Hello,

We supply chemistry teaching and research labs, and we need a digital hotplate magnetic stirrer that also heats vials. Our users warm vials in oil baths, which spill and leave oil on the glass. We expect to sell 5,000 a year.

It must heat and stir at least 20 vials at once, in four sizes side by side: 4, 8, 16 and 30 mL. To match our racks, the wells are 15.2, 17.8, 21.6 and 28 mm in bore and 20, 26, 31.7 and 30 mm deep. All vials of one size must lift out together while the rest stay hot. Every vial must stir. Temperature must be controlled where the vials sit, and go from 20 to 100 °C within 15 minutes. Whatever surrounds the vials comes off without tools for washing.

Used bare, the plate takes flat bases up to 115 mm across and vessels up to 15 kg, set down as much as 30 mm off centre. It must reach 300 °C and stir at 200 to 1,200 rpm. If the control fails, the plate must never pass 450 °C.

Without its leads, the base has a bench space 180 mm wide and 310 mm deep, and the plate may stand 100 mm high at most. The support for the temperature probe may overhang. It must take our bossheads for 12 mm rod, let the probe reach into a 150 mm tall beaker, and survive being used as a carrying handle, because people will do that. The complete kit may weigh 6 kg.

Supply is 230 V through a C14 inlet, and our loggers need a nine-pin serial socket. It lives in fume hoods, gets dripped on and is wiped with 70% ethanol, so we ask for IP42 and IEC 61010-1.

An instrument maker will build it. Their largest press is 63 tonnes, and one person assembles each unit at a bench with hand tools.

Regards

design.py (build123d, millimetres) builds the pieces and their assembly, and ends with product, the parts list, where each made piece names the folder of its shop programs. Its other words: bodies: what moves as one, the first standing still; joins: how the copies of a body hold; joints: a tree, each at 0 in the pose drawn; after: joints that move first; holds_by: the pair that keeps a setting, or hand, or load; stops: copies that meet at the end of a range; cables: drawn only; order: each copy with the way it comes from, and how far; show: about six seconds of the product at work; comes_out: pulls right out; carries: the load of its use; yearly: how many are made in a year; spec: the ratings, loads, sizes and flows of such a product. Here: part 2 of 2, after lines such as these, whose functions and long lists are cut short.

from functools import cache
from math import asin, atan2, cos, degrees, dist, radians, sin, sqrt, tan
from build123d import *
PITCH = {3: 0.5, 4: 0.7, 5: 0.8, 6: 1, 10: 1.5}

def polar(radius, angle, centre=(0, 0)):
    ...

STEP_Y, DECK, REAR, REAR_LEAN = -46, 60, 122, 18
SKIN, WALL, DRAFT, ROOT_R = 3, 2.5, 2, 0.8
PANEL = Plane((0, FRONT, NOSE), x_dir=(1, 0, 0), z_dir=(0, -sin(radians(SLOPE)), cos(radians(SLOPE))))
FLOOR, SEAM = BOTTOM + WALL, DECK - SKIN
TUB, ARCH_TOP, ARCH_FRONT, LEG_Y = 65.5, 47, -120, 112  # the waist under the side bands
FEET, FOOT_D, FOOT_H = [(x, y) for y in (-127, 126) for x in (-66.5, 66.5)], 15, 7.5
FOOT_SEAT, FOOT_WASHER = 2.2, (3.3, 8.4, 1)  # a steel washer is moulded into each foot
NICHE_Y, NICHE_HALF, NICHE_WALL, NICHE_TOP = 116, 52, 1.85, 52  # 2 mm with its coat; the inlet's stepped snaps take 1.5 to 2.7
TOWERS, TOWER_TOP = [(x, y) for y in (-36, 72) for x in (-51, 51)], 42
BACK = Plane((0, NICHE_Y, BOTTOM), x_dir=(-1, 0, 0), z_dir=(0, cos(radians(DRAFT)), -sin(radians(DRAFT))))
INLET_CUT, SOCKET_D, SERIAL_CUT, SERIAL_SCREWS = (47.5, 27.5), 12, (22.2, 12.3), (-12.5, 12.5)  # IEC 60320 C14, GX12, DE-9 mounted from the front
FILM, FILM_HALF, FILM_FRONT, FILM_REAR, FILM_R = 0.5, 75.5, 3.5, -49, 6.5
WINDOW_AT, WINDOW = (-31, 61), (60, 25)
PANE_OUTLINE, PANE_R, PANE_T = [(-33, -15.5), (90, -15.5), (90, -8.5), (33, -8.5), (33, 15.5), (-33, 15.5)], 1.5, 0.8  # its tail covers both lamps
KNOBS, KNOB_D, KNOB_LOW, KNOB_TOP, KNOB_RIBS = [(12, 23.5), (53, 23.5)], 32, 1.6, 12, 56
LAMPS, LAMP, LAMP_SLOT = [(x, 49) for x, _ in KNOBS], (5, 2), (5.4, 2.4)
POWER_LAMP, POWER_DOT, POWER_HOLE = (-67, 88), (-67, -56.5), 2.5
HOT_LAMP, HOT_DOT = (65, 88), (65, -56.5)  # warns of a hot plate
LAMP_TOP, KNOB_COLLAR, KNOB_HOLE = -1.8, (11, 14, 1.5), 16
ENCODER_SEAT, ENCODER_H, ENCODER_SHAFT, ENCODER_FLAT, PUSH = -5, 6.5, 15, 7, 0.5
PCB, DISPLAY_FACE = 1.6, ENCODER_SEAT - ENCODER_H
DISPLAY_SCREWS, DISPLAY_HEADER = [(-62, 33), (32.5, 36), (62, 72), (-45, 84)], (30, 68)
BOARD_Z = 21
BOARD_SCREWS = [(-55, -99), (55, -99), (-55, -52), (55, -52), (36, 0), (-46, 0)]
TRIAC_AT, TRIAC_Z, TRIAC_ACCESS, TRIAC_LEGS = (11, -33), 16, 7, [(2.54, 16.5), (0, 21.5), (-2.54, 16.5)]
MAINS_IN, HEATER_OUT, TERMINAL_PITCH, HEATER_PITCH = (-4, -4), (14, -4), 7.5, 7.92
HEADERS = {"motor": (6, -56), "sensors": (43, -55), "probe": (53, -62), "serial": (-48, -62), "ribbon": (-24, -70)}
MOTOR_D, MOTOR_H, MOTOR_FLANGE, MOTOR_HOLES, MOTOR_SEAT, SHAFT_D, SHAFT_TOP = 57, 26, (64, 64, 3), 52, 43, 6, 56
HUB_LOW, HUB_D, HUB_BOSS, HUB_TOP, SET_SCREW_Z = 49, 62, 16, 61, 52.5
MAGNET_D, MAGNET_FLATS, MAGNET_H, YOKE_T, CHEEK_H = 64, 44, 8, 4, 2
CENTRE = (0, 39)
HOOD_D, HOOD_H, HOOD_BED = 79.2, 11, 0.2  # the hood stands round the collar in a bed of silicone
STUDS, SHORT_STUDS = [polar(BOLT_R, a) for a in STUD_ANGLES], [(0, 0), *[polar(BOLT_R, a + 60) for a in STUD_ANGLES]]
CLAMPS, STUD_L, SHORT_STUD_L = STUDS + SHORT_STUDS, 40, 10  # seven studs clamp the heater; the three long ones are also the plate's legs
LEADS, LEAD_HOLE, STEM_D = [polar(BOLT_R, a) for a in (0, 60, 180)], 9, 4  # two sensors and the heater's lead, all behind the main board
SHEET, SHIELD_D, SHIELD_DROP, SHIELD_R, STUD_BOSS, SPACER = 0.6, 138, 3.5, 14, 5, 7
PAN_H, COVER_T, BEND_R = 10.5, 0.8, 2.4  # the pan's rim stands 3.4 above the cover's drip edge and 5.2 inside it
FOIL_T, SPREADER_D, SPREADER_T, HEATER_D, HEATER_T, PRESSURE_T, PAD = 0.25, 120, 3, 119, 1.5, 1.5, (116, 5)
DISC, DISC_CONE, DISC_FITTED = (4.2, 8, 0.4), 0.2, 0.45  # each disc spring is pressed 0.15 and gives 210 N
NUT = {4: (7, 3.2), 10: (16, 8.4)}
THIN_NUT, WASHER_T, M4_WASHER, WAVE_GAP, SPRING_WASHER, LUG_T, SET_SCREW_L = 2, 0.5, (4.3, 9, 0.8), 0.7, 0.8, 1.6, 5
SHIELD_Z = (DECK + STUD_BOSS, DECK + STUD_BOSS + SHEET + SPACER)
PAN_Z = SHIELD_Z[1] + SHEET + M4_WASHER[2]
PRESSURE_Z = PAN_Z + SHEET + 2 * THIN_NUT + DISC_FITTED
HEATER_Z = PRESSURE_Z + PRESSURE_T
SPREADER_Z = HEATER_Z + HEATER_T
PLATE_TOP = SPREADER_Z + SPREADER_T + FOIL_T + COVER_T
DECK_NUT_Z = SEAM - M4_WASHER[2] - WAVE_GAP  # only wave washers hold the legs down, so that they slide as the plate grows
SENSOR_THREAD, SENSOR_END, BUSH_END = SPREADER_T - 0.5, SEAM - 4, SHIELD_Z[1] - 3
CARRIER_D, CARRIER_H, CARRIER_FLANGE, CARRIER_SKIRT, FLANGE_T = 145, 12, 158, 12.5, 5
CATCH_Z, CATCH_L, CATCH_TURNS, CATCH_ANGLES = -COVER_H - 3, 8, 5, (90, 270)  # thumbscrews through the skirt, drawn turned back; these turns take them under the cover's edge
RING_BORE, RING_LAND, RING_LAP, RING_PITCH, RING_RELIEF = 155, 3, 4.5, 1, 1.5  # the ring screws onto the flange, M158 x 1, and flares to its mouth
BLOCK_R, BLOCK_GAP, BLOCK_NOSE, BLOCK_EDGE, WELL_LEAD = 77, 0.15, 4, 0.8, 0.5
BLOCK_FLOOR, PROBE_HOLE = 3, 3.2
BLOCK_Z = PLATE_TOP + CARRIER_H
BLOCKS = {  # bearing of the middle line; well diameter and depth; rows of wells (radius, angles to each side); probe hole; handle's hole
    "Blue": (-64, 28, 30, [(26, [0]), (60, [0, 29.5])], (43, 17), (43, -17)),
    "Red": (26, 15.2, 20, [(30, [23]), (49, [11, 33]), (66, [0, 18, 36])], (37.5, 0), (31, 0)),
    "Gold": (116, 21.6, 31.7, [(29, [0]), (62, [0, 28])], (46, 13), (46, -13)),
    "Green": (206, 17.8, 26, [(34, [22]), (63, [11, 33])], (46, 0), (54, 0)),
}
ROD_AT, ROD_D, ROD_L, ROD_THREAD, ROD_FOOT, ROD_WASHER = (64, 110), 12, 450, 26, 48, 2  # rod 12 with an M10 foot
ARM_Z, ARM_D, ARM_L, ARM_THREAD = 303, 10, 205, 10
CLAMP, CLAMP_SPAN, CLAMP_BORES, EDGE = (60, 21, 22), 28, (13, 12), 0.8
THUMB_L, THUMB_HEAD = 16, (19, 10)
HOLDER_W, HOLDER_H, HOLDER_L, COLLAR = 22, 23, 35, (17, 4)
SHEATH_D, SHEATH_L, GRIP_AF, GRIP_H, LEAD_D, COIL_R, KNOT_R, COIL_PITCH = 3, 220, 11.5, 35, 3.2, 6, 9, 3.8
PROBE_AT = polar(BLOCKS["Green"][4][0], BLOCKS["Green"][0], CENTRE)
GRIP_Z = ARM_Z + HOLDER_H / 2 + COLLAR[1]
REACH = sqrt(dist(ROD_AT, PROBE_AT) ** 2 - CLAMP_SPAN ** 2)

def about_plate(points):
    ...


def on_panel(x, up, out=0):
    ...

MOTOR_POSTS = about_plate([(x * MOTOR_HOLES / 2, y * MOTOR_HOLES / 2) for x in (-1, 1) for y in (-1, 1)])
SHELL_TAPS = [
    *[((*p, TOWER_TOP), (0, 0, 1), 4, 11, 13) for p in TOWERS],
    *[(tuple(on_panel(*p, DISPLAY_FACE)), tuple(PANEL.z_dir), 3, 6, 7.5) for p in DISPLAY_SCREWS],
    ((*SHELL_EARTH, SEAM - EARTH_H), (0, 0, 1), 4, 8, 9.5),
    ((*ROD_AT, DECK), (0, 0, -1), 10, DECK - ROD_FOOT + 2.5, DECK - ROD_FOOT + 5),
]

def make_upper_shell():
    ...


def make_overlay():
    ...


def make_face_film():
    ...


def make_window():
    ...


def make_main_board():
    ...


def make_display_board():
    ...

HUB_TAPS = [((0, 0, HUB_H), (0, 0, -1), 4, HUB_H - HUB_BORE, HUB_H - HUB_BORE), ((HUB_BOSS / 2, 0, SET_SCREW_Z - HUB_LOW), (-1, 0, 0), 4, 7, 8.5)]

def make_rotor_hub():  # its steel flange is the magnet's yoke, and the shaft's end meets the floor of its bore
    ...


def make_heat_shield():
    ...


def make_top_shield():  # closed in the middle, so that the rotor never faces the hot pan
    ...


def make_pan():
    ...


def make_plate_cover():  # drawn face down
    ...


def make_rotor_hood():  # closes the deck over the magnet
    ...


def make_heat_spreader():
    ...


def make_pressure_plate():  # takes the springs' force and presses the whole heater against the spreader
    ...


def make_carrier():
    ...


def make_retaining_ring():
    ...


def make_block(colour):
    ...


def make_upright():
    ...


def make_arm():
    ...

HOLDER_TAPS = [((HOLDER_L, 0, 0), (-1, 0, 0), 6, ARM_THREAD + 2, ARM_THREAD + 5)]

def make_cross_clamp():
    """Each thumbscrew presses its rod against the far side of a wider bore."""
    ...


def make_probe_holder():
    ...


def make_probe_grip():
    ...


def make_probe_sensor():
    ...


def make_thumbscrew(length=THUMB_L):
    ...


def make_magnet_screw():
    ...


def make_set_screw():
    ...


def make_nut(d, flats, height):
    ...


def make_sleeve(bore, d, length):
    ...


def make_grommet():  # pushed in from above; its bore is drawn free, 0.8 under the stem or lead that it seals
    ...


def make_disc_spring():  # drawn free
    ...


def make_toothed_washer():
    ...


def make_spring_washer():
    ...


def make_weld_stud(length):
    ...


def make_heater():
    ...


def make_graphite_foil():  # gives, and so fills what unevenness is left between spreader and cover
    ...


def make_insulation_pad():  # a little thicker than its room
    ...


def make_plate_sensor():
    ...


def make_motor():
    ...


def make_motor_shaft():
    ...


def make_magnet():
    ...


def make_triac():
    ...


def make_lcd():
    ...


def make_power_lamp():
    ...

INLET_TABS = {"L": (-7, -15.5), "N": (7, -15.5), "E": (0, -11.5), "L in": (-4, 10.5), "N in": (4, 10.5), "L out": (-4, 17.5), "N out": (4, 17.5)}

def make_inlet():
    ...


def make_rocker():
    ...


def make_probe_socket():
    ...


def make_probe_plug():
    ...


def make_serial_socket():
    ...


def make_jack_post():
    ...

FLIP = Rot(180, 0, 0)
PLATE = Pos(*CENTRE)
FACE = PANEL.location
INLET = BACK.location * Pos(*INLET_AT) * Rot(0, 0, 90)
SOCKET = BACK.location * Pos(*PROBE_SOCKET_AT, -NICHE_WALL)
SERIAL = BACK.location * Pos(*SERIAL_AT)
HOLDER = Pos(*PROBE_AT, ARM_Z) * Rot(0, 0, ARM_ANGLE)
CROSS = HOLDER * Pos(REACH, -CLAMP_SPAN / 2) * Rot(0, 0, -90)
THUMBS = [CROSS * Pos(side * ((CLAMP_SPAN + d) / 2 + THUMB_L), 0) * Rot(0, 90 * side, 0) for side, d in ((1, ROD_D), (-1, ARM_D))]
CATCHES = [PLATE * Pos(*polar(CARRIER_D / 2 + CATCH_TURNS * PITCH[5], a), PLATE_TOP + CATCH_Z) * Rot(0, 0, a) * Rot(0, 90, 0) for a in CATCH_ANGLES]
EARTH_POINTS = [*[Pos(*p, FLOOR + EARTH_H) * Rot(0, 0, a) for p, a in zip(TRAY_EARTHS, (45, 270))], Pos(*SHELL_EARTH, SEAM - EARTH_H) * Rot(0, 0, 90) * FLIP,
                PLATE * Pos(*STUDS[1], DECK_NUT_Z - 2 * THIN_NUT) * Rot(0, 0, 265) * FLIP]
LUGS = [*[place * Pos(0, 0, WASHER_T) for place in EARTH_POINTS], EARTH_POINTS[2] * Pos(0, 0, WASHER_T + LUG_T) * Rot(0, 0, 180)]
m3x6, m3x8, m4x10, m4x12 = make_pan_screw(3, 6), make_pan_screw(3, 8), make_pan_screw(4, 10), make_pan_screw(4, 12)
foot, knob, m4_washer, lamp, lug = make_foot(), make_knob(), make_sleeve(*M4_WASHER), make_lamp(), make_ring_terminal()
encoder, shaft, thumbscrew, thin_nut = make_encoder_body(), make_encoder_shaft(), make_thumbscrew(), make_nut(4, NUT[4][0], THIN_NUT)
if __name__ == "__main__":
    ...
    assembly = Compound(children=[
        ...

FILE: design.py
        Location() * make_upper_shell(),  # Upper shell-1
        *[Pos(*p, TOWER_TOP - SKIN) * FLIP * m4x12 for p in TOWERS],  # Case screw
        *[Pos(*p) * foot for p in FEET],  # Foot
        *[Pos(*p, FOOT_H - FOOT_SEAT) * make_sleeve(*FOOT_WASHER) for p in FEET],  # Foot washer
        *[Pos(*p, FOOT_H - FOOT_SEAT) * FLIP * m3x8 for p in FEET],  # Foot screw
        Location() * make_face_film(),  # Face film-1
        Location() * make_overlay(),  # Overlay-1
        FACE * Pos(*WINDOW_AT, -FILM - PANE_T) * make_window(),  # Window-1
        *[FACE * Pos(*p, KNOB_LOW) * knob for p in KNOBS],  # Knob
        FACE * Pos(0, 0, DISPLAY_FACE - PCB) * make_display_board(),  # Display board-1
        *[FACE * Pos(*p, DISPLAY_FACE - PCB) * FLIP * m3x6 for p in DISPLAY_SCREWS],  # Display screw
        *[FACE * Pos(*p, ENCODER_SEAT) * encoder for p in KNOBS],  # Encoder body
        *[FACE * Pos(*p, ENCODER_SEAT) * shaft for p in KNOBS],  # Encoder shaft
        FACE * Pos(*WINDOW_AT, DISPLAY_FACE) * make_lcd(),  # LCD-1
        *[FACE * Pos(*p, LAMP_TOP) * lamp for p in LAMPS],  # Status LED
        FACE * Pos(*POWER_LAMP, DISPLAY_FACE) * make_power_lamp(),  # Power LED-1
        FACE * Pos(*HOT_LAMP, DISPLAY_FACE) * make_power_lamp(),  # Hot LED-1
        Pos(0, 0, BOARD_Z) * make_main_board(),  # Main board-1
        *[Pos(*p, BOARD_Z + PCB) * m3x6 for p in BOARD_SCREWS],  # Board screw
        Pos(*TRIAC_AT, TRIAC_Z) * make_triac(),  # Triac-1
        Pos(*TRIAC_AT, TRIAC_Z + 1.3) * m3x6,  # Triac screw-1
        INLET * make_inlet(),  # Mains inlet-1
        INLET * Pos(0, 14, 2) * Rot(0, -9, 0) * make_rocker(),  # Switch rocker-1
        SOCKET * make_probe_socket(),  # Probe socket-1
        SOCKET * Pos(0, 0, NICHE_WALL) * make_nut(SOCKET_D, 14, 2),  # Socket nut-1
        SOCKET * make_probe_plug(),  # Probe plug-1
        SERIAL * make_serial_socket(),  # Serial socket-1
        *[SERIAL * Pos(x, 0, 0.8) * make_jack_post() for x in SERIAL_SCREWS],  # Jack post
        *[place * lug for place in LUGS],  # Earth terminal
        *[place * make_toothed_washer() for place in EARTH_POINTS],  # Earth washer
        *[LUGS[k] * Pos(0, 0, LUG_T) * m4x10 for k in (0, 1, 4)],  # Earth screw
        LUGS[3] * Pos(0, 0, LUG_T) * make_nut(4, *NUT[4]),  # Earth nut-1
        PLATE * Pos(0, 0, MOTOR_SEAT) * make_motor(),  # Motor-1
        PLATE * Pos(0, 0, MOTOR_SEAT) * make_motor_shaft(),  # Motor shaft-1
        *[Pos(*p, MOTOR_SEAT + MOTOR_FLANGE[2]) * make_spring_washer() for p in MOTOR_POSTS],  # Motor washer
        *[Pos(*p, MOTOR_SEAT + MOTOR_FLANGE[2] + SPRING_WASHER) * m3x8 for p in MOTOR_POSTS],  # Motor screw
        PLATE * Pos(0, 0, HUB_LOW) * make_rotor_hub(),  # Rotor hub-1
        PLATE * Pos(SHAFT_D / 2 - 0.5 + SET_SCREW_L, 0, SET_SCREW_Z) * Rot(0, 90, 0) * make_set_screw(),  # Set screw-1
        PLATE * Pos(0, 0, HUB_TOP) * make_magnet(),  # Drive magnet-1
        PLATE * Pos(0, 0, HUB_TOP + MAGNET_H) * make_magnet_screw(),  # Magnet screw-1
        PLATE * Pos(0, 0, PLATE_TOP) * FLIP * make_plate_cover(),  # Plate cover-1
        *[PLATE * Pos(*p, PLATE_TOP - COVER_T) * FLIP * make_weld_stud(STUD_L) for p in STUDS],  # Weld stud
        *[PLATE * Pos(*p, PLATE_TOP - COVER_T) * FLIP * make_weld_stud(SHORT_STUD_L) for p in SHORT_STUDS],  # Short stud
        PLATE * Pos(0, 0, SPREADER_Z + SPREADER_T) * make_graphite_foil(),  # Graphite foil-1
        PLATE * Pos(0, 0, SPREADER_Z) * make_heat_spreader(),  # Heat spreader-1
        PLATE * Pos(0, 0, HEATER_Z) * make_heater(),  # Heater-1
        *[PLATE * Pos(*p, SPREADER_Z) * make_plate_sensor() for p in LEADS[:2]],  # Plate sensor
        PLATE * Pos(0, 0, PRESSURE_Z) * make_pressure_plate(),  # Pressure plate-1
        *[PLATE * Pos(*p, PRESSURE_Z) * FLIP * make_disc_spring() for p in CLAMPS],  # Disc spring
        *[PLATE * Pos(*p, PRESSURE_Z - DISC_FITTED) * FLIP * thin_nut for p in CLAMPS],  # Heater nut
        *[PLATE * Pos(*p, PAN_Z + SHEET) * thin_nut for p in STUDS],  # Lock nut
        PLATE * Pos(0, 0, PAN_Z + SHEET) * make_insulation_pad(),  # Insulation pad-1
        PLATE * Pos(0, 0, PAN_Z) * make_pan(),  # Pan-1
        *[PLATE * Pos(*p, PAN_Z) * FLIP * m4_washer for p in STUDS],  # Pan washer
        PLATE * Pos(0, 0, SHIELD_Z[1]) * make_top_shield(),  # Top shield-1
        *[PLATE * Pos(*p, SHIELD_Z[0] + SHEET) * make_sleeve(5.3, 10, SPACER) for p in STUDS],  # Spacer
        PLATE * Pos(0, 0, SHIELD_Z[0]) * make_heat_shield(),  # Heat shield-1
        PLATE * Pos(0, 0, DECK + HOOD_BED + HOOD_H) * FLIP * make_rotor_hood(),  # Rotor hood-1
        *[PLATE * Pos(*p, SEAM) * make_grommet() for p in LEADS],  # Grommet
        *[PLATE * Pos(*p, SEAM) * FLIP * m4_washer for p in STUDS],  # Deck washer
        *[PLATE * Pos(*p, DECK_NUT_Z) * make_sleeve(*M4_WASHER[:2], WASHER_T) for p in STUDS],  # Wave washer
        *[PLATE * Pos(*p, DECK_NUT_Z) * FLIP * thin_nut for p in STUDS],  # Deck nut
        *[PLATE * Pos(*p, DECK_NUT_Z - THIN_NUT) * FLIP * thin_nut for p in STUDS],  # Jam nut
        PLATE * Pos(0, 0, PLATE_TOP) * make_carrier(),  # Carrier-1
        *[place * make_thumbscrew(CATCH_L) for place in CATCHES],  # Catch screw
        PLATE * Pos(0, 0, BLOCK_Z) * make_retaining_ring(),  # Retaining ring-1
        PLATE * Pos(0, 0, BLOCK_Z) * Rot(0, 0, BLOCKS["Blue"][0]) * make_block("Blue"),  # Blue block-1
        PLATE * Pos(0, 0, BLOCK_Z) * Rot(0, 0, BLOCKS["Red"][0]) * make_block("Red"),  # Red block-1
        PLATE * Pos(0, 0, BLOCK_Z) * Rot(0, 0, BLOCKS["Gold"][0]) * make_block("Gold"),  # Gold block-1
        PLATE * Pos(0, 0, BLOCK_Z) * Rot(0, 0, BLOCKS["Green"][0]) * make_block("Green"),  # Green block-1
        Pos(*ROD_AT, ROD_FOOT) * make_upright(),  # Upright-1
        Pos(*ROD_AT, DECK) * make_sleeve(10.5, 20, ROD_WASHER),  # Upright washer-1
        Pos(*ROD_AT, DECK + ROD_WASHER) * Rot(0, 0, 30) * make_nut(10, *NUT[10]),  # Upright nut-1
        CROSS * make_cross_clamp(),  # Cross clamp-1
        *[place * thumbscrew for place in THUMBS],  # Thumbscrew
        HOLDER * Pos(HOLDER_L - ARM_THREAD, 0) * Rot(0, 90, 0) * make_arm(),  # Arm-1
        HOLDER * make_probe_holder(),  # Probe holder-1
        Pos(*PROBE_AT, GRIP_Z) * make_probe_sensor(),  # Probe sensor-1
        Pos(*PROBE_AT, GRIP_Z) * make_probe_grip(),  # Probe grip-1
    ])


def copies(name, count):
    return [f"{name}-{k + 1}" for k in range(count)]


def point(place, *p):
    return tuple((place * Pos(*p)).position)


def made(name, material, finish, **more):
    return {name: {"folder": name.lower().replace(" ", "_"), "material": material, "finish": finish, **more}}


def bought(what, material, finish, grams, **more):
    return {"bought": what, "material": material, "finish": finish, "grams": grams, **more}


def stainless(standard, finish="stainless steel"):
    return {"bought": standard, "material": "stainless steel 304", "finish": finish}


def thread(male, d, pitch, z0, z1):
    return [{"male": male, "d": d, "pitch": pitch, "from": [0, 0, z0], "to": [0, 0, z1]}]


def tapped(holes):
    return [{"male": False, "d": d, "pitch": PITCH[d], "from": mouth, "to": list(Vector(mouth) + Vector(way) * length)} for mouth, way, d, length, _ in holes]


def wire(d, colour, start, *rest, sheath="rubber"):
    """A cable through the points, smooth at each."""
    path = [Vector(*p) for p in (start, *rest)]
    ways = [(path[min(k + 1, len(path) - 1)] - path[max(k - 1, 0)]).normalized() for k in range(len(path))]
    return {"d": d, "finish": f"{colour} {sheath}", "through": [["frame", list(p), list(w)] for p, w in zip(path, ways)]}


def tab(name, out=0):
    return point(INLET, *INLET_TABS[name], -32 - out)


def plug(at, height):
    return *at, BOARD_Z + PCB + height


def terminal(at, pole):
    """The way into a screw terminal, from behind."""
    return [plug((at[0] + pole * TERMINAL_PITCH, at[1] + out), height) for out, height in ((11, 12), (8, 4.5), (1, 3.5))]


def plugged(header):
    return plug(HEADERS[header], 16), plug(HEADERS[header], 2)


def barrel(lug):
    return point(LUGS[lug], 22, 0, 2.1), point(LUGS[lug], 14, 0, 2.1)


def right_wall(z):
    return [(TUB - 5, y, z) for y in (25, -15, -38)]


def probe_lead():
    """Straight from the grip, coiled over the clamp and down behind the upright, and straight again to the plug."""
    spine = Spline(*[point(HOLDER, *p) for p in ((90, 13, 35), (119, 16, 28), (145, 20, 19), (157, 23, -5), (157, 23, -50), (157, 21, -120), (157, 17, -170), (157, 11, -188))])
    steps, across, coil = 4 * round(spine.length / COIL_PITCH), HOLDER.y_axis.direction, []
    for k in range(steps + 1):
        along = spine % (k / steps)
        side = along.cross(across).normalized()
        coil.append(spine @ (k / steps) + (side, along.cross(side), -side, side.cross(along))[k % 4] * (KNOT_R if 0 < k < 13 else COIL_R))
    top = GRIP_Z + GRIP_H + 3 - ARM_Z
    lead = wire(LEAD_D, "black", point(HOLDER, 0, 0, top), point(HOLDER, 2, 0, top + 6), point(HOLDER, 14, 2, top + 10), point(HOLDER, 40, 5, top + 3), point(HOLDER, 66, 9, top - 7), *coil,
                point(SOCKET, -18, 44, 44), point(SOCKET, -5, 12, 56), point(SOCKET, 0, 0, 44), point(SOCKET, 0, 0, 35))
    for stop in lead["through"][:3]:
        stop[0] = "probe"
    return lead


def put(names, way, travel=30):
    return {"put": names if isinstance(names, list) else [names], "from": list(way), "travel": travel}


def lifts(name, on, at, travel, **more):
    return {"name": name, "type": "slide", "on": on, "moves": name, "at": list(at), "axis": [0, 0, 1], "range": [0, travel], "loose": True, **more}


def act(name, joint, grip, at, hold, by, *curve, source="worked"):
    return {"act": name, "joint": joint, "from": curve[0][0], "to": curve[-1][0], "grip": grip, "at": list(at), "hold": hold, "by": by, "curve": curve, "source": source}


def lift(name, joint, grip, at, newtons, travel):
    return act(name, joint, grip, at, "Lower tray-1", [], (0, newtons), (travel, newtons))


ABOVE, BELOW, OUT, ALONG_ARM = (0, 0, 1), (0, 0, -1), PANEL.z_dir, HOLDER.x_axis.direction
GREY, STEEL, HOT, USUAL = "#c3c9cf paint", "polished stainless steel", "glass fibre braid", "usual values for such a part, not measured"
ENCODER = "rotary encoder 11 mm, 20 detents, 20 pulses, shaft 15, push switch"
MOTOR = "brushless DC motor 24 V 18 W, 1500 rpm, built-in driver, PWM input and tacho output"
MAINS = "IEC appliance inlet with switch and fuse, C14, 10 A, stepped snaps for a wall of 1.5 to 2.7 mm"  # its drawer holds a 5 x 20 fuse, T3.15 A
FOOT = "cylindrical rubber foot 15 x 7.5 with moulded-in washer, screw hole M3, 8 kg"
LIFT = {"probe": 220, "block": 40, "carrier": 25}
PROBE_OUT, SEATED = {"after": {"probe": LIFT["probe"]}}, dict.fromkeys(("carrier", *[f"{c.lower()} block" for c in BLOCKS]), 0)
CLAMP_RANGE = [BLOCK_Z + BLOCK_FLOOR + BLOCKS["Gold"][2] + HOLDER_H / 2 - ARM_Z, ROD_FOOT + ROD_L - CLAMP[2] / 2 - ARM_Z]
ARM_RANGE = [REACH - HOLDER_L - ARM_L + CLAMP[1] / 2, REACH - HOLDER_L - CLAMP[1] / 2]
*SENSOR_LEADS, HEATER_LEAD = about_plate(LEADS)
RING_TURNS, EARTH_STACK = RING_LAP / RING_PITCH, ("Earth washer", "Earth terminal", "Earth screw")

product = {
    "name": "Digital hotplate magnetic stirrer with quarter heating blocks",
    "yearly": 5000,
    "pieces": {
        **made("Lower tray", "aluminium A380", GREY), **made("Upper shell", "aluminium A380", GREY, threads=tapped(SHELL_TAPS)),
        **made("Knob", "ABS", "#b4bac4 plastic"),
        **made("Overlay", "PET", "white plastic"), **made("Face film", "PET", "clear"), **made("Window", "PC", "clear"),
        **made("Main board", "FR4", "green circuit board"), **made("Display board", "FR4", "green circuit board"),
        **made("Rotor hub", "free-cutting steel 11SMnPb30", "zinc steel", threads=tapped(HUB_TAPS)), **made("Rotor hood", "stainless steel 304", "stainless steel"),
        **made("Plate cover", "stainless steel 304", "white enamel"), **made("Heat spreader", "aluminium 3003-H14", "aluminium"),
        **made("Pressure plate", "stainless steel 304", "stainless steel"),
        **made("Pan", "stainless steel 304", STEEL), **made("Heat shield", "stainless steel 304", STEEL), **made("Top shield", "stainless steel 304", STEEL),
        **made("Carrier", "aluminium 6061-T6", "#3a86c8 anodised", threads=thread(True, CARRIER_FLANGE, RING_PITCH, CARRIER_H, CARRIER_H - FLANGE_T)),
        **made("Retaining ring", "aluminium 6061-T6", "#3a86c8 anodised", threads=thread(False, CARRIER_FLANGE, RING_PITCH, -RING_LAP, -RING_RELIEF)),
        **made("Blue block", "aluminium 6061-T6", "#3fa9dc anodised"), **made("Red block", "aluminium 6061-T6", "#b81822 anodised"),
        **made("Gold block", "aluminium 6061-T6", "#e89c24 anodised"), **made("Green block", "aluminium 6061-T6", "#4d6a48 anodised"),
        **made("Upright", "stainless steel 17-4PH", STEEL, threads=thread(True, 10, PITCH[10], 0, ROD_THREAD)),
        **made("Arm", "stainless steel 304", STEEL, threads=thread(True, 6, PITCH[6], 0, ARM_THREAD)),
        **made("Cross clamp", "aluminium 6061-T6", "black anodised"), **made("Probe holder", "aluminium 6061-T6", "black anodised", threads=tapped(HOLDER_TAPS)),
        **made("Probe grip", "PBT-GF30", "black plastic"),
        "Case screw": {"bought": "ISO7045 M4x12"}, "Earth screw": {"bought": "ISO7045 M4x10"},
        "Foot screw": {"bought": "ISO7045 M3x8"}, "Motor screw": {"bought": "ISO7045 M3x8"},
        "Display screw": {"bought": "ISO7045 M3x6"}, "Board screw": {"bought": "ISO7045 M3x6"}, "Triac screw": {"bought": "ISO7045 M3x6"},
        "Magnet screw": stainless("ISO10642 M4x12"), "Set screw": {"bought": "ISO4026 M4x5"},
        "Foot": bought(FOOT, "rubber", "#8d97a3 rubber", 1.3), "Foot washer": bought(FOOT, "zinc steel", "zinc steel", 0.37),
        "Motor washer": bought("spring lock washer M3, DIN 127 B, 3.1 x 6.2 x 0.8", "spring steel", "zinc steel", 0.11),
        "Earth washer": bought("toothed lock washer DIN 6798 A M4", "spring steel", "zinc steel", 0.12), "Earth nut": stainless("ISO4032 M4"),
        **dict.fromkeys(("Heater nut", "Lock nut", "Deck nut", "Jam nut"), stainless("ISO4035 M4")), **dict.fromkeys(("Pan washer", "Deck washer"), stainless("ISO7089 M4")),
        "Wave washer": stainless("DIN137 M4"), "Disc spring": bought("disc spring 8 x 4.2 x 0.4, 210 N, nickel alloy 718 for 600 C", "nickel alloy 718", "stainless steel", 0.12, flexible=True),
        "Grommet": bought("silicone sealing grommet for an 8 mm hole, bore 3.2, 3 mm panel, 230 C", "silicone", "#a8442f rubber", 0.5, flexible=True),
        "Upright nut": stainless("ISO4032 M10", STEEL), "Upright washer": stainless("ISO7089 M10", STEEL),
        "Weld stud": bought("weld stud M4 x 40, ISO 13918 PT, stainless A2", "stainless steel 304", "stainless steel", 3.5, threads=thread(True, 4, 0.7, 2, STUD_L)),
        "Short stud": bought("weld stud M4 x 10, ISO 13918 PT, stainless A2", "stainless steel 304", "stainless steel", 1, threads=thread(True, 4, 0.7, 2, SHORT_STUD_L)),
        "Spacer": bought("steatite ceramic spacer 5.3 x 10 x 7", "steatite ceramic", "white ceramic", 1.1),
        "Insulation pad": bought("ceramic fibre felt disc 116 x 5, 1260 C", "ceramic fibre felt", "white ceramic", 8),
        "Graphite foil": bought("graphite foil disc 120 x 0.25, 450 C", "graphite", "dark grey", 3),
        "Heater": bought("steel-clad mica disc heater 230 V 500 W, sleeved two-core lead with plug", "stainless steel", "stainless steel", 70),
        "Plate sensor": bought("Pt1000 screw-in temperature sensor M3, 500 C", "stainless steel", "stainless steel", 3, threads=thread(True, 3, 0.5, 0, SENSOR_THREAD)),
        "Probe sensor": bought("Pt1000 temperature probe, sheath 3 x 220, 400 C, with coiled lead", "stainless steel 316", "stainless steel", 15),
        "Motor": bought(MOTOR, "steel", "zinc steel", 480), "Motor shaft": bought(MOTOR, "steel", "steel", 8),
        "Drive magnet": bought("ferrite stirrer magnet 64 x 44 x 8, two poles on its face", "ferrite", "dark grey", 100),
        "Triac": bought("triac BTA16-600B, TO-220 with insulated tab", "epoxy", "black plastic", 2),
        "Encoder body": bought(ENCODER, "zinc steel", "zinc steel", 4.5), "Encoder shaft": bought(ENCODER, "aluminium", "aluminium", 1.2),
        "LCD": bought("segment LCD glass 8 digits with LED backlight, 5 V, 22 pins, 64 x 29", "glass", "#6c7d80 plastic", 22),
        "Status LED": bought("rectangular LED 2 x 5, green, 2 V 10 mA, 0.02 W", "epoxy", "#55605a plastic", 0.2), "Power LED": bought("indicator LED 3 mm, green, 2 V 10 mA, 0.02 W", "epoxy", "green plastic", 0.2),
        "Hot LED": bought("indicator LED 3 mm, red, 2 V 10 mA, 0.02 W", "epoxy", "red plastic", 0.2),
        "Mains inlet": bought(MAINS, "pa6", "black plastic", 27), "Switch rocker": bought(MAINS, "pc", "red plastic", 1.5),
        "Probe socket": bought("GX12 panel socket, 2 pins", "zinc alloy", "nickel", 6, threads=thread(True, SOCKET_D, 1, 0, 9.5)),
        "Socket nut": bought("panel nut M12 x 1", "brass", "nickel", 1, threads=thread(False, SOCKET_D, 1, 0, 2)),
        "Probe plug": bought("GX12 cable plug, 2 contacts", "zinc alloy", "nickel", 12, threads=thread(False, SOCKET_D, 1, 4.5, 9.5)),
        "Serial socket": bought("D-sub DE-9 panel socket", "zinc steel", "zinc steel", 7),
        "Jack post": bought("D-sub jack post M3 x 6", "brass", "nickel", 1, threads=thread(True, 3, 0.5, 0, -6)),
        "Earth terminal": bought("bare ring terminal 2.5 mm2, M4", "copper, tinned", "tin", 1.2),
        "Thumbscrew": bought("knurled knob screw M5 x 16, steel with plastic head 19", "steel", "black plastic", 6, threads=thread(True, 5, 0.8, 0, -THUMB_L)),
        "Catch screw": bought("knurled thumbscrew M5 x 8, all stainless steel, head 19 x 10", "stainless steel 304", "stainless steel", 23, threads=thread(True, 5, 0.8, 0, -CATCH_L)),
    },
    "bodies": {
        "frame": ["Lower tray-1"],
        "rotor": ["Motor shaft-1", "Rotor hub-1", "Set screw-1", "Drive magnet-1", "Magnet screw-1"],
        "heat knob": ["Knob-1", "Encoder shaft-1"], "stir knob": ["Knob-2", "Encoder shaft-2"], "rocker": ["Switch rocker-1"],
        "rear catch": ["Catch screw-1"], "front catch": ["Catch screw-2"],
        "carrier": ["Carrier-1"], "ring": ["Retaining ring-1"], **{f"{c.lower()} block": [f"{c} block-1"] for c in BLOCKS},
        "clamp": ["Cross clamp-1"], "upright screw": ["Thumbscrew-1"], "arm screw": ["Thumbscrew-2"],
        "arm": ["Arm-1", "Probe holder-1"], "probe": ["Probe sensor-1", "Probe grip-1"],
    },
    "joins": [
        *[[name, "Plate cover-1", "weld"] for name in (*copies("Weld stud", 3), *copies("Short stud", 4))],  # capacitor-discharge stud welds
        *[[name, "Display board-1", "solder"] for name in (*copies("Encoder body", 2), *copies("Status LED", 2), "Power LED-1", "Hot LED-1", "LCD-1")],
        *[[f"Knob-{k}", f"Encoder shaft-{k}", "press"] for k in (1, 2)],
        ["Triac-1", "Main board-1", "solder"], *[[name, "Upper shell-1", "glue"] for name in ("Overlay-1", "Window-1")], ["Face film-1", "Overlay-1", "glue"],
        ["Rotor hood-1", "Upper shell-1", "glue"],  # bedded all round in silicone for 250 C, and captive under the top shield
        ["Mains inlet-1", "Lower tray-1", "snap"], ["Probe grip-1", "Probe sensor-1", "glue"],
        ["Set screw-1", "Rotor hub-1", "glue"], ["Magnet screw-1", "Rotor hub-1", "glue"], ["Arm-1", "Probe holder-1", "glue"],  # thread-locker for 230 C
        *[[name, "Lower tray-1", "glue"] for name in copies("Jack post", 2)],  # thread-locker
    ],
    "joints": [
        {"name": "stir", "type": "hinge", "on": "frame", "moves": "rotor", "at": [*CENTRE, MOTOR_SEAT], "axis": [0, 0, 1]},
        *[{"name": name, "type": "turn-slide", "on": "frame", "moves": name, "at": list(on_panel(*p)), "axis": list(-OUT), "range": [0, PUSH],
           "holds_by": [f"Encoder body-{k}", f"Encoder shaft-{k}"]} for k, name, p in zip((1, 2), ("heat knob", "stir knob"), KNOBS)],
        {"name": "power", "type": "hinge", "on": "frame", "moves": "rocker", "at": point(INLET, 0, 14, 2), "axis": list(INLET.y_axis.direction), "range": [0, 18],
         "holds_by": ["Mains inlet-1", "Switch rocker-1"]},
        *[{"name": name, "type": "screw", "on": "clamp", "moves": name, "at": point(place, 0, 0, 0), "axis": list(place.z_axis.direction), "pitch": PITCH[5],
           "range": [0, 14 * 360], "comes_out": True} for name, place in zip(("upright screw", "arm screw"), THUMBS)],
        # Carrier and blocks stay where they are, and the holder comes down on the tallest block
        {"name": "clamp", "type": "turn-slide", "on": "frame", "moves": "clamp", "at": [*ROD_AT, ARM_Z], "axis": [0, 0, 1], "range": CLAMP_RANGE, "comes_out": True,
         "after": {"upright screw": 360, **SEATED}, "holds_by": ["Thumbscrew-1", "Upright-1"]},
        # The clamp is raised first, which takes the probe out of its block
        {"name": "arm", "type": "turn-slide", "on": "clamp", "moves": "arm", "at": point(HOLDER, REACH, 0, 0), "axis": list(ALONG_ARM), "range": ARM_RANGE,
         "comes_out": True, "after": {"upright screw": 360, "clamp.slide": 100, "arm screw": 360, "probe": 0}, "holds_by": ["Thumbscrew-2", "Arm-1"]},
        lifts("probe", "arm", (*PROBE_AT, GRIP_Z), LIFT["probe"]),
        *[lifts(f"{c.lower()} block", "carrier", (*CENTRE, BLOCK_Z), LIFT["block"], **(PROBE_OUT if c == "Green" else {})) for c in BLOCKS],
        {"name": "ring", "type": "screw", "on": "carrier", "moves": "ring", "at": [*CENTRE, BLOCK_Z], "axis": [0, 0, 1], "pitch": RING_PITCH, "range": [0, 360 * RING_TURNS], "comes_out": True},
        *[{"name": name, "type": "screw", "on": "carrier", "moves": name, "at": point(place, 0, 0, 0), "axis": list(place.z_axis.direction), "pitch": PITCH[5],
           "range": [-CATCH_TURNS * 360, 6 * 360], "comes_out": True} for name, place in zip(("rear catch", "front catch"), CATCHES)],
        # To be taken straight up, the carrier needs its catches turned back, as drawn, and the holder swung out of its way
        lifts("carrier", "frame", (*CENTRE, PLATE_TOP), LIFT["carrier"],
              after={"probe": LIFT["probe"], "upright screw": 360, "clamp.turn": 150, "rear catch": 0, "front catch": 0}),
    ],
    "stops": [{"joint": "arm.slide", "at": ARM_RANGE[1], "between": ["Probe holder-1", "Cross clamp-1"]}, {"joint": "clamp.slide", "at": CLAMP_RANGE[0], "between": ["Probe holder-1", "Gold block-1"]},
              *[{"joint": name, "at": -CATCH_TURNS * 360, "between": [f"Catch screw-{k}", "Carrier-1"]} for k, name in ((1, "rear catch"), (2, "front catch"))]],
    "cables": [
        probe_lead(),
        *[wire(2.4, colour, tab(pole), tab(pole, 5), tab(pole + " in", 5), tab(pole + " in")) for pole, colour in (("L", "brown"), ("N", "blue"))],
        *[wire(2.4, colour, tab(pole + " out"), tab(pole + " out", 5), (-12, 75, 33 + 3 * k), (-35, 71, 33 + 3 * k), (-38, 50, 33 + 3 * k), (-38, 20, 33 + 3 * k), (-28, 6.5, 34 + 5 * k), *terminal(MAINS_IN, k))
          for k, (pole, colour) in enumerate((("L", "brown"), ("N", "blue")))],
        # The shell can lie beside the tray on its one long earth lead; all its other leads end in plugs. Low voltage runs along the side walls
        wire(3.2, "green-yellow", tab("E"), tab("E", 5), (-29, 73, 28), *barrel(0)),
        wire(3.2, "green-yellow", *barrel(1)[::-1], (-56, -4, 21), (-56, -17, 26), (-56, -6, 32), (-56, 20, 33), (-57, 44, 33), (-58, 55, 38.5), (-58, 44, 44.4), *barrel(2)),
        wire(3.2, "green-yellow", *barrel(4)[::-1], (-54, -20, 45), (-47, -16, 48), *barrel(3), sheath=HOT),
        wire(STEM_D, "white", (*HEATER_LEAD, BUSH_END), (*HEATER_LEAD, SEAM - 2), (*HEATER_LEAD, SEAM - 6), (-48, 31, 43), (-48, 14, 39), (-45, -4, 41), (-43.5, -22, 44), (-37, -27, 51.5), (-15, -22, 52), (9, -10, 53),
             *[plug((HEATER_OUT[0] + HEATER_PITCH / 2, HEATER_OUT[1]), height) for height in (27, 20, 4)], sheath=HOT),
        wire(2.4, "white", (*SENSOR_LEADS[0], SENSOR_END), (*SENSOR_LEADS[0], SENSOR_END - 3), (55, 35, 49), *right_wall(52), *plugged("sensors"), sheath=HOT),
        wire(2.4, "white", (*SENSOR_LEADS[1], SENSOR_END), (*SENSOR_LEADS[1], SENSOR_END - 3), (33, 77, 46), (40, 62, 45), (55, 48, 45), *right_wall(49), *plugged("sensors"), sheath=HOT),
        wire(3.5, "black", (MOTOR_D / 2 + 7, CENTRE[1], MOTOR_SEAT - 6), (44, CENTRE[1], MOTOR_SEAT - 6), *right_wall(45), (44, -47, 44), (20, -52, 42), *plugged("motor")),
        wire(2.4, "grey", point(SOCKET, 0, 0, -10), point(SOCKET, 0, 0, -16), (38, 91, 41), (56, 86, 41), (61.5, 72, 41), *right_wall(41), *plugged("probe")),
        wire(2.4, "grey", point(SERIAL, 0, 0, -8), point(SERIAL, 0, 0, -14), (12, 100, 16), (-46, 96, 16), (-59.5, 86, 17), (-61.3, 72, 18), (-61.3, 34, 20), (-61.5, -10, 26), (-61.8, -36, 34), (-58, -52, 38), *plugged("serial")),
        wire(4, "grey", on_panel(*DISPLAY_HEADER, DISPLAY_FACE - PCB - 2), on_panel(*DISPLAY_HEADER, DISPLAY_FACE - PCB - 12), (26, -80, 30), (0, -84, 30), (-36, -80, 34), (-42, -71, 38), *plugged("ribbon")),
    ],
    "order": [
        {"group": "hotplate", "steps": [
            {"put": ["Plate cover-1"]}, put([*copies("Weld stud", 3), *copies("Short stud", 4)], BELOW), put("Graphite foil-1", BELOW, 45), put("Heat spreader-1", BELOW, 45),
            put(copies("Plate sensor", 2), BELOW), put("Heater-1", BELOW, 45), put("Pressure plate-1", BELOW, 45), put(copies("Disc spring", 7), BELOW, 40),
            put(copies("Heater nut", 7), BELOW, 40), put(copies("Lock nut", 3), BELOW, 40), put("Insulation pad-1", BELOW, 40), put("Pan-1", BELOW, 45),
            put(copies("Pan washer", 3), BELOW), put("Top shield-1", BELOW), put(copies("Spacer", 3), BELOW), put("Heat shield-1", BELOW)]},
        {"group": "display", "steps": [
            {"put": ["Display board-1"]}, put("LCD-1", OUT), *[put([f"Encoder body-{k}", f"Encoder shaft-{k}"], OUT) for k in (1, 2)],
            put([*copies("Status LED", 2), "Power LED-1", "Hot LED-1"], OUT)]},
        {"group": "top", "steps": [
            {"put": ["Upper shell-1"]}, put("Rotor hood-1", ABOVE), put(copies("Grommet", 3), ABOVE), put("@hotplate", ABOVE),
            *[put(copies(name, 3), BELOW) for name in ("Deck washer", "Wave washer", "Deck nut", "Jam nut")],
            put(["Earth washer-3", "Earth washer-4"], BELOW), put(["Earth terminal-3", "Earth terminal-4"], BELOW), put("Earth terminal-5", BELOW), put(["Earth screw-3", "Earth nut-1"], BELOW),
            put("@display", -OUT, 40), put(copies("Display screw", 4), -OUT), put("Window-1", OUT), put("Overlay-1", OUT), put("Face film-1", OUT), put(copies("Knob", 2), OUT)]},
        {"group": "controller", "steps": [{"put": ["Main board-1"]}, put("Triac-1", BELOW)]},
        {"group": "drive", "steps": [
            {"put": ["Motor-1", "Motor shaft-1"]}, put("Rotor hub-1", ABOVE), put("Set screw-1", (1, 0, 0), 40), put("Drive magnet-1", ABOVE), put("Magnet screw-1", ABOVE)]},
        {"group": "rod", "steps": [{"put": ["Upright-1"]}, put("Upright nut-1", BELOW), put("Upright washer-1", BELOW)]},
        {"group": "boom", "steps": [{"put": ["Arm-1"]}, put("Probe holder-1", -ALONG_ARM)]},
        {"group": "probe", "steps": [{"put": ["Probe sensor-1"]}, put("Probe grip-1", BELOW, 270)]},
        {"put": ["Lower tray-1"]}, *[put([f"Foot-{k}", f"Foot washer-{k}"], BELOW) for k in (1, 2, 3, 4)], put(copies("Foot screw", 4), BELOW),
        put(["Mains inlet-1", "Switch rocker-1"], BACK.z_dir, 60), {"put": ["Probe socket-1"], "path": [list(-BACK.z_dir * 14), [0, 0, 40]]}, put("Socket nut-1", BACK.z_dir),
        put("Serial socket-1", BACK.z_dir, 40), put(copies("Jack post", 2), BACK.z_dir),
        *[put(f"{name}-1", ABOVE, 50) for name in EARTH_STACK],
        put("@controller", ABOVE, 50), put([*copies("Board screw", len(BOARD_SCREWS)), "Triac screw-1"], ABOVE, 50), put("@drive", ABOVE, 50),
        put(copies("Motor washer", 4), ABOVE, 40), put(copies("Motor screw", 4), ABOVE, 40),
        *[put(f"{name}-2", ABOVE, 50) for name in EARTH_STACK], put("@top", ABOVE, 70), put(copies("Case screw", 4), BELOW, 55),
        put("@rod", ABOVE), put("Carrier-1", ABOVE), *[put(f"Catch screw-{k + 1}", place.z_axis.direction) for k, place in enumerate(CATCHES)], put("Retaining ring-1", ABOVE), *[put(f"{c} block-1", ABOVE, 45) for c in BLOCKS],
        put("Cross clamp-1", ABOVE, 210), put("Thumbscrew-1", THUMBS[0].z_axis.direction),
        put("@boom", -ALONG_ARM, 130), put("Thumbscrew-2", THUMBS[1].z_axis.direction),
        put("@probe", ABOVE, 230), put("Probe plug-1", BACK.z_dir),
    ],
    "show": [
        {"move": {"probe": 60}, "seconds": 0.8}, {"move": {"blue block": 25}, "seconds": 0.6}, {"move": {"blue block": 0}, "seconds": 0.6}, {"move": {"probe": 0}, "seconds": 0.8},
        {"move": {"power": 18}, "seconds": 0.2}, {"light": True, "seconds": 0.3},
        {"move": {"heat knob.turn": 180}, "seconds": 0.7}, {"move": {"heat knob.slide": PUSH}, "seconds": 0.1}, {"move": {"heat knob.slide": 0}, "seconds": 0.1},
        {"move": {"stir knob.turn": 180}, "seconds": 0.7}, {"move": {"stir knob.slide": PUSH}, "seconds": 0.1}, {"move": {"stir knob.slide": 0}, "seconds": 0.1},
        {"move": {"stir": 1800}, "seconds": 1.5, "steady": True},
    ],

    "carries": [{"on": ["Plate cover-1"], "newtons": 220}],
    "spec": {
        "volts": 230, "watts": 550, "ip": 42, "rpm": 1500, "hot": {"Heater-1": 380, "Plate cover-1": 340},
        "mates": [["Upright-1", "rod 12"]], "wetted": ["Probe sensor-1"], "meets": ["water", "ethanol"], "range_c": [5, 340],
        "acts": [
            act("loosen thumbscrew", "upright screw", "Thumbscrew-1", point(THUMBS[0], 0, 0, 5), "Cross clamp-1", [["Thumbscrew-1", "Upright-1"]], (0, 400), (15, 60), (30, 3), (360, 3), source=USUAL),
            act("raise clamp", "clamp.slide", "Cross clamp-1", point(CROSS, 0, 0, 0), "Lower tray-1", [["Cross clamp-1", "Upright-1"]], (0, 5), (3, 4.2), (100, 4.2)),
            act("slide arm", "arm.slide", "Probe holder-1", point(HOLDER, 15, 0, 0), "Cross clamp-1", [["Arm-1", "Cross clamp-1"]], (0, 2.5), (2, 2), (40, 1.5)),
            lift("lift probe", "probe", "Probe grip-1", (*PROBE_AT, GRIP_Z + GRIP_H / 2), 0.2, LIFT["probe"]),
            lift("lift block", "blue block", "Blue block-1", (*polar(BLOCK_R - 1.5, BLOCKS["Blue"][0], CENTRE), BLOCK_Z + 29), 2.1, LIFT["block"]),
            {"act": "tube from hole", "mate": "vial 27.5 x 72", "from": 0, "to": 30, "hold": "Blue block-1", "by": ["weight"], "curve": [[0, 0.5], [30, 0.5]], "source": "worked"},
            act("switch on", "power", "Switch rocker-1", point(INLET, 7, 14, 6.15), "Lower tray-1", ["the switch's toggle spring"], (0, 0), (5, 5), (9, 0), (14, -3), (18, 0), source=USUAL),
            act("knob detent", "heat knob.turn", "Knob-1", on_panel(*KNOBS[0], 7), "Lower tray-1", ["the encoder's detent spring"], (0, 0), (4.5, 10), (9, 0), (13.5, -6), (18, 0), source=USUAL),
            act("key press", "stir knob.slide", "Knob-2", on_panel(*KNOBS[1], KNOB_TOP), "Lower tray-1", ["the encoder's snap dome"], (0, 0), (0.25, 4.5), (0.4, 2.5), (PUSH, 5), source=USUAL),
            lift("lift carrier", "carrier", "Carrier-1", (*polar(CARRIER_FLANGE / 2 - 3, 0, CENTRE), BLOCK_Z - FLANGE_T), 17, LIFT["carrier"]),
        ],
    },
}
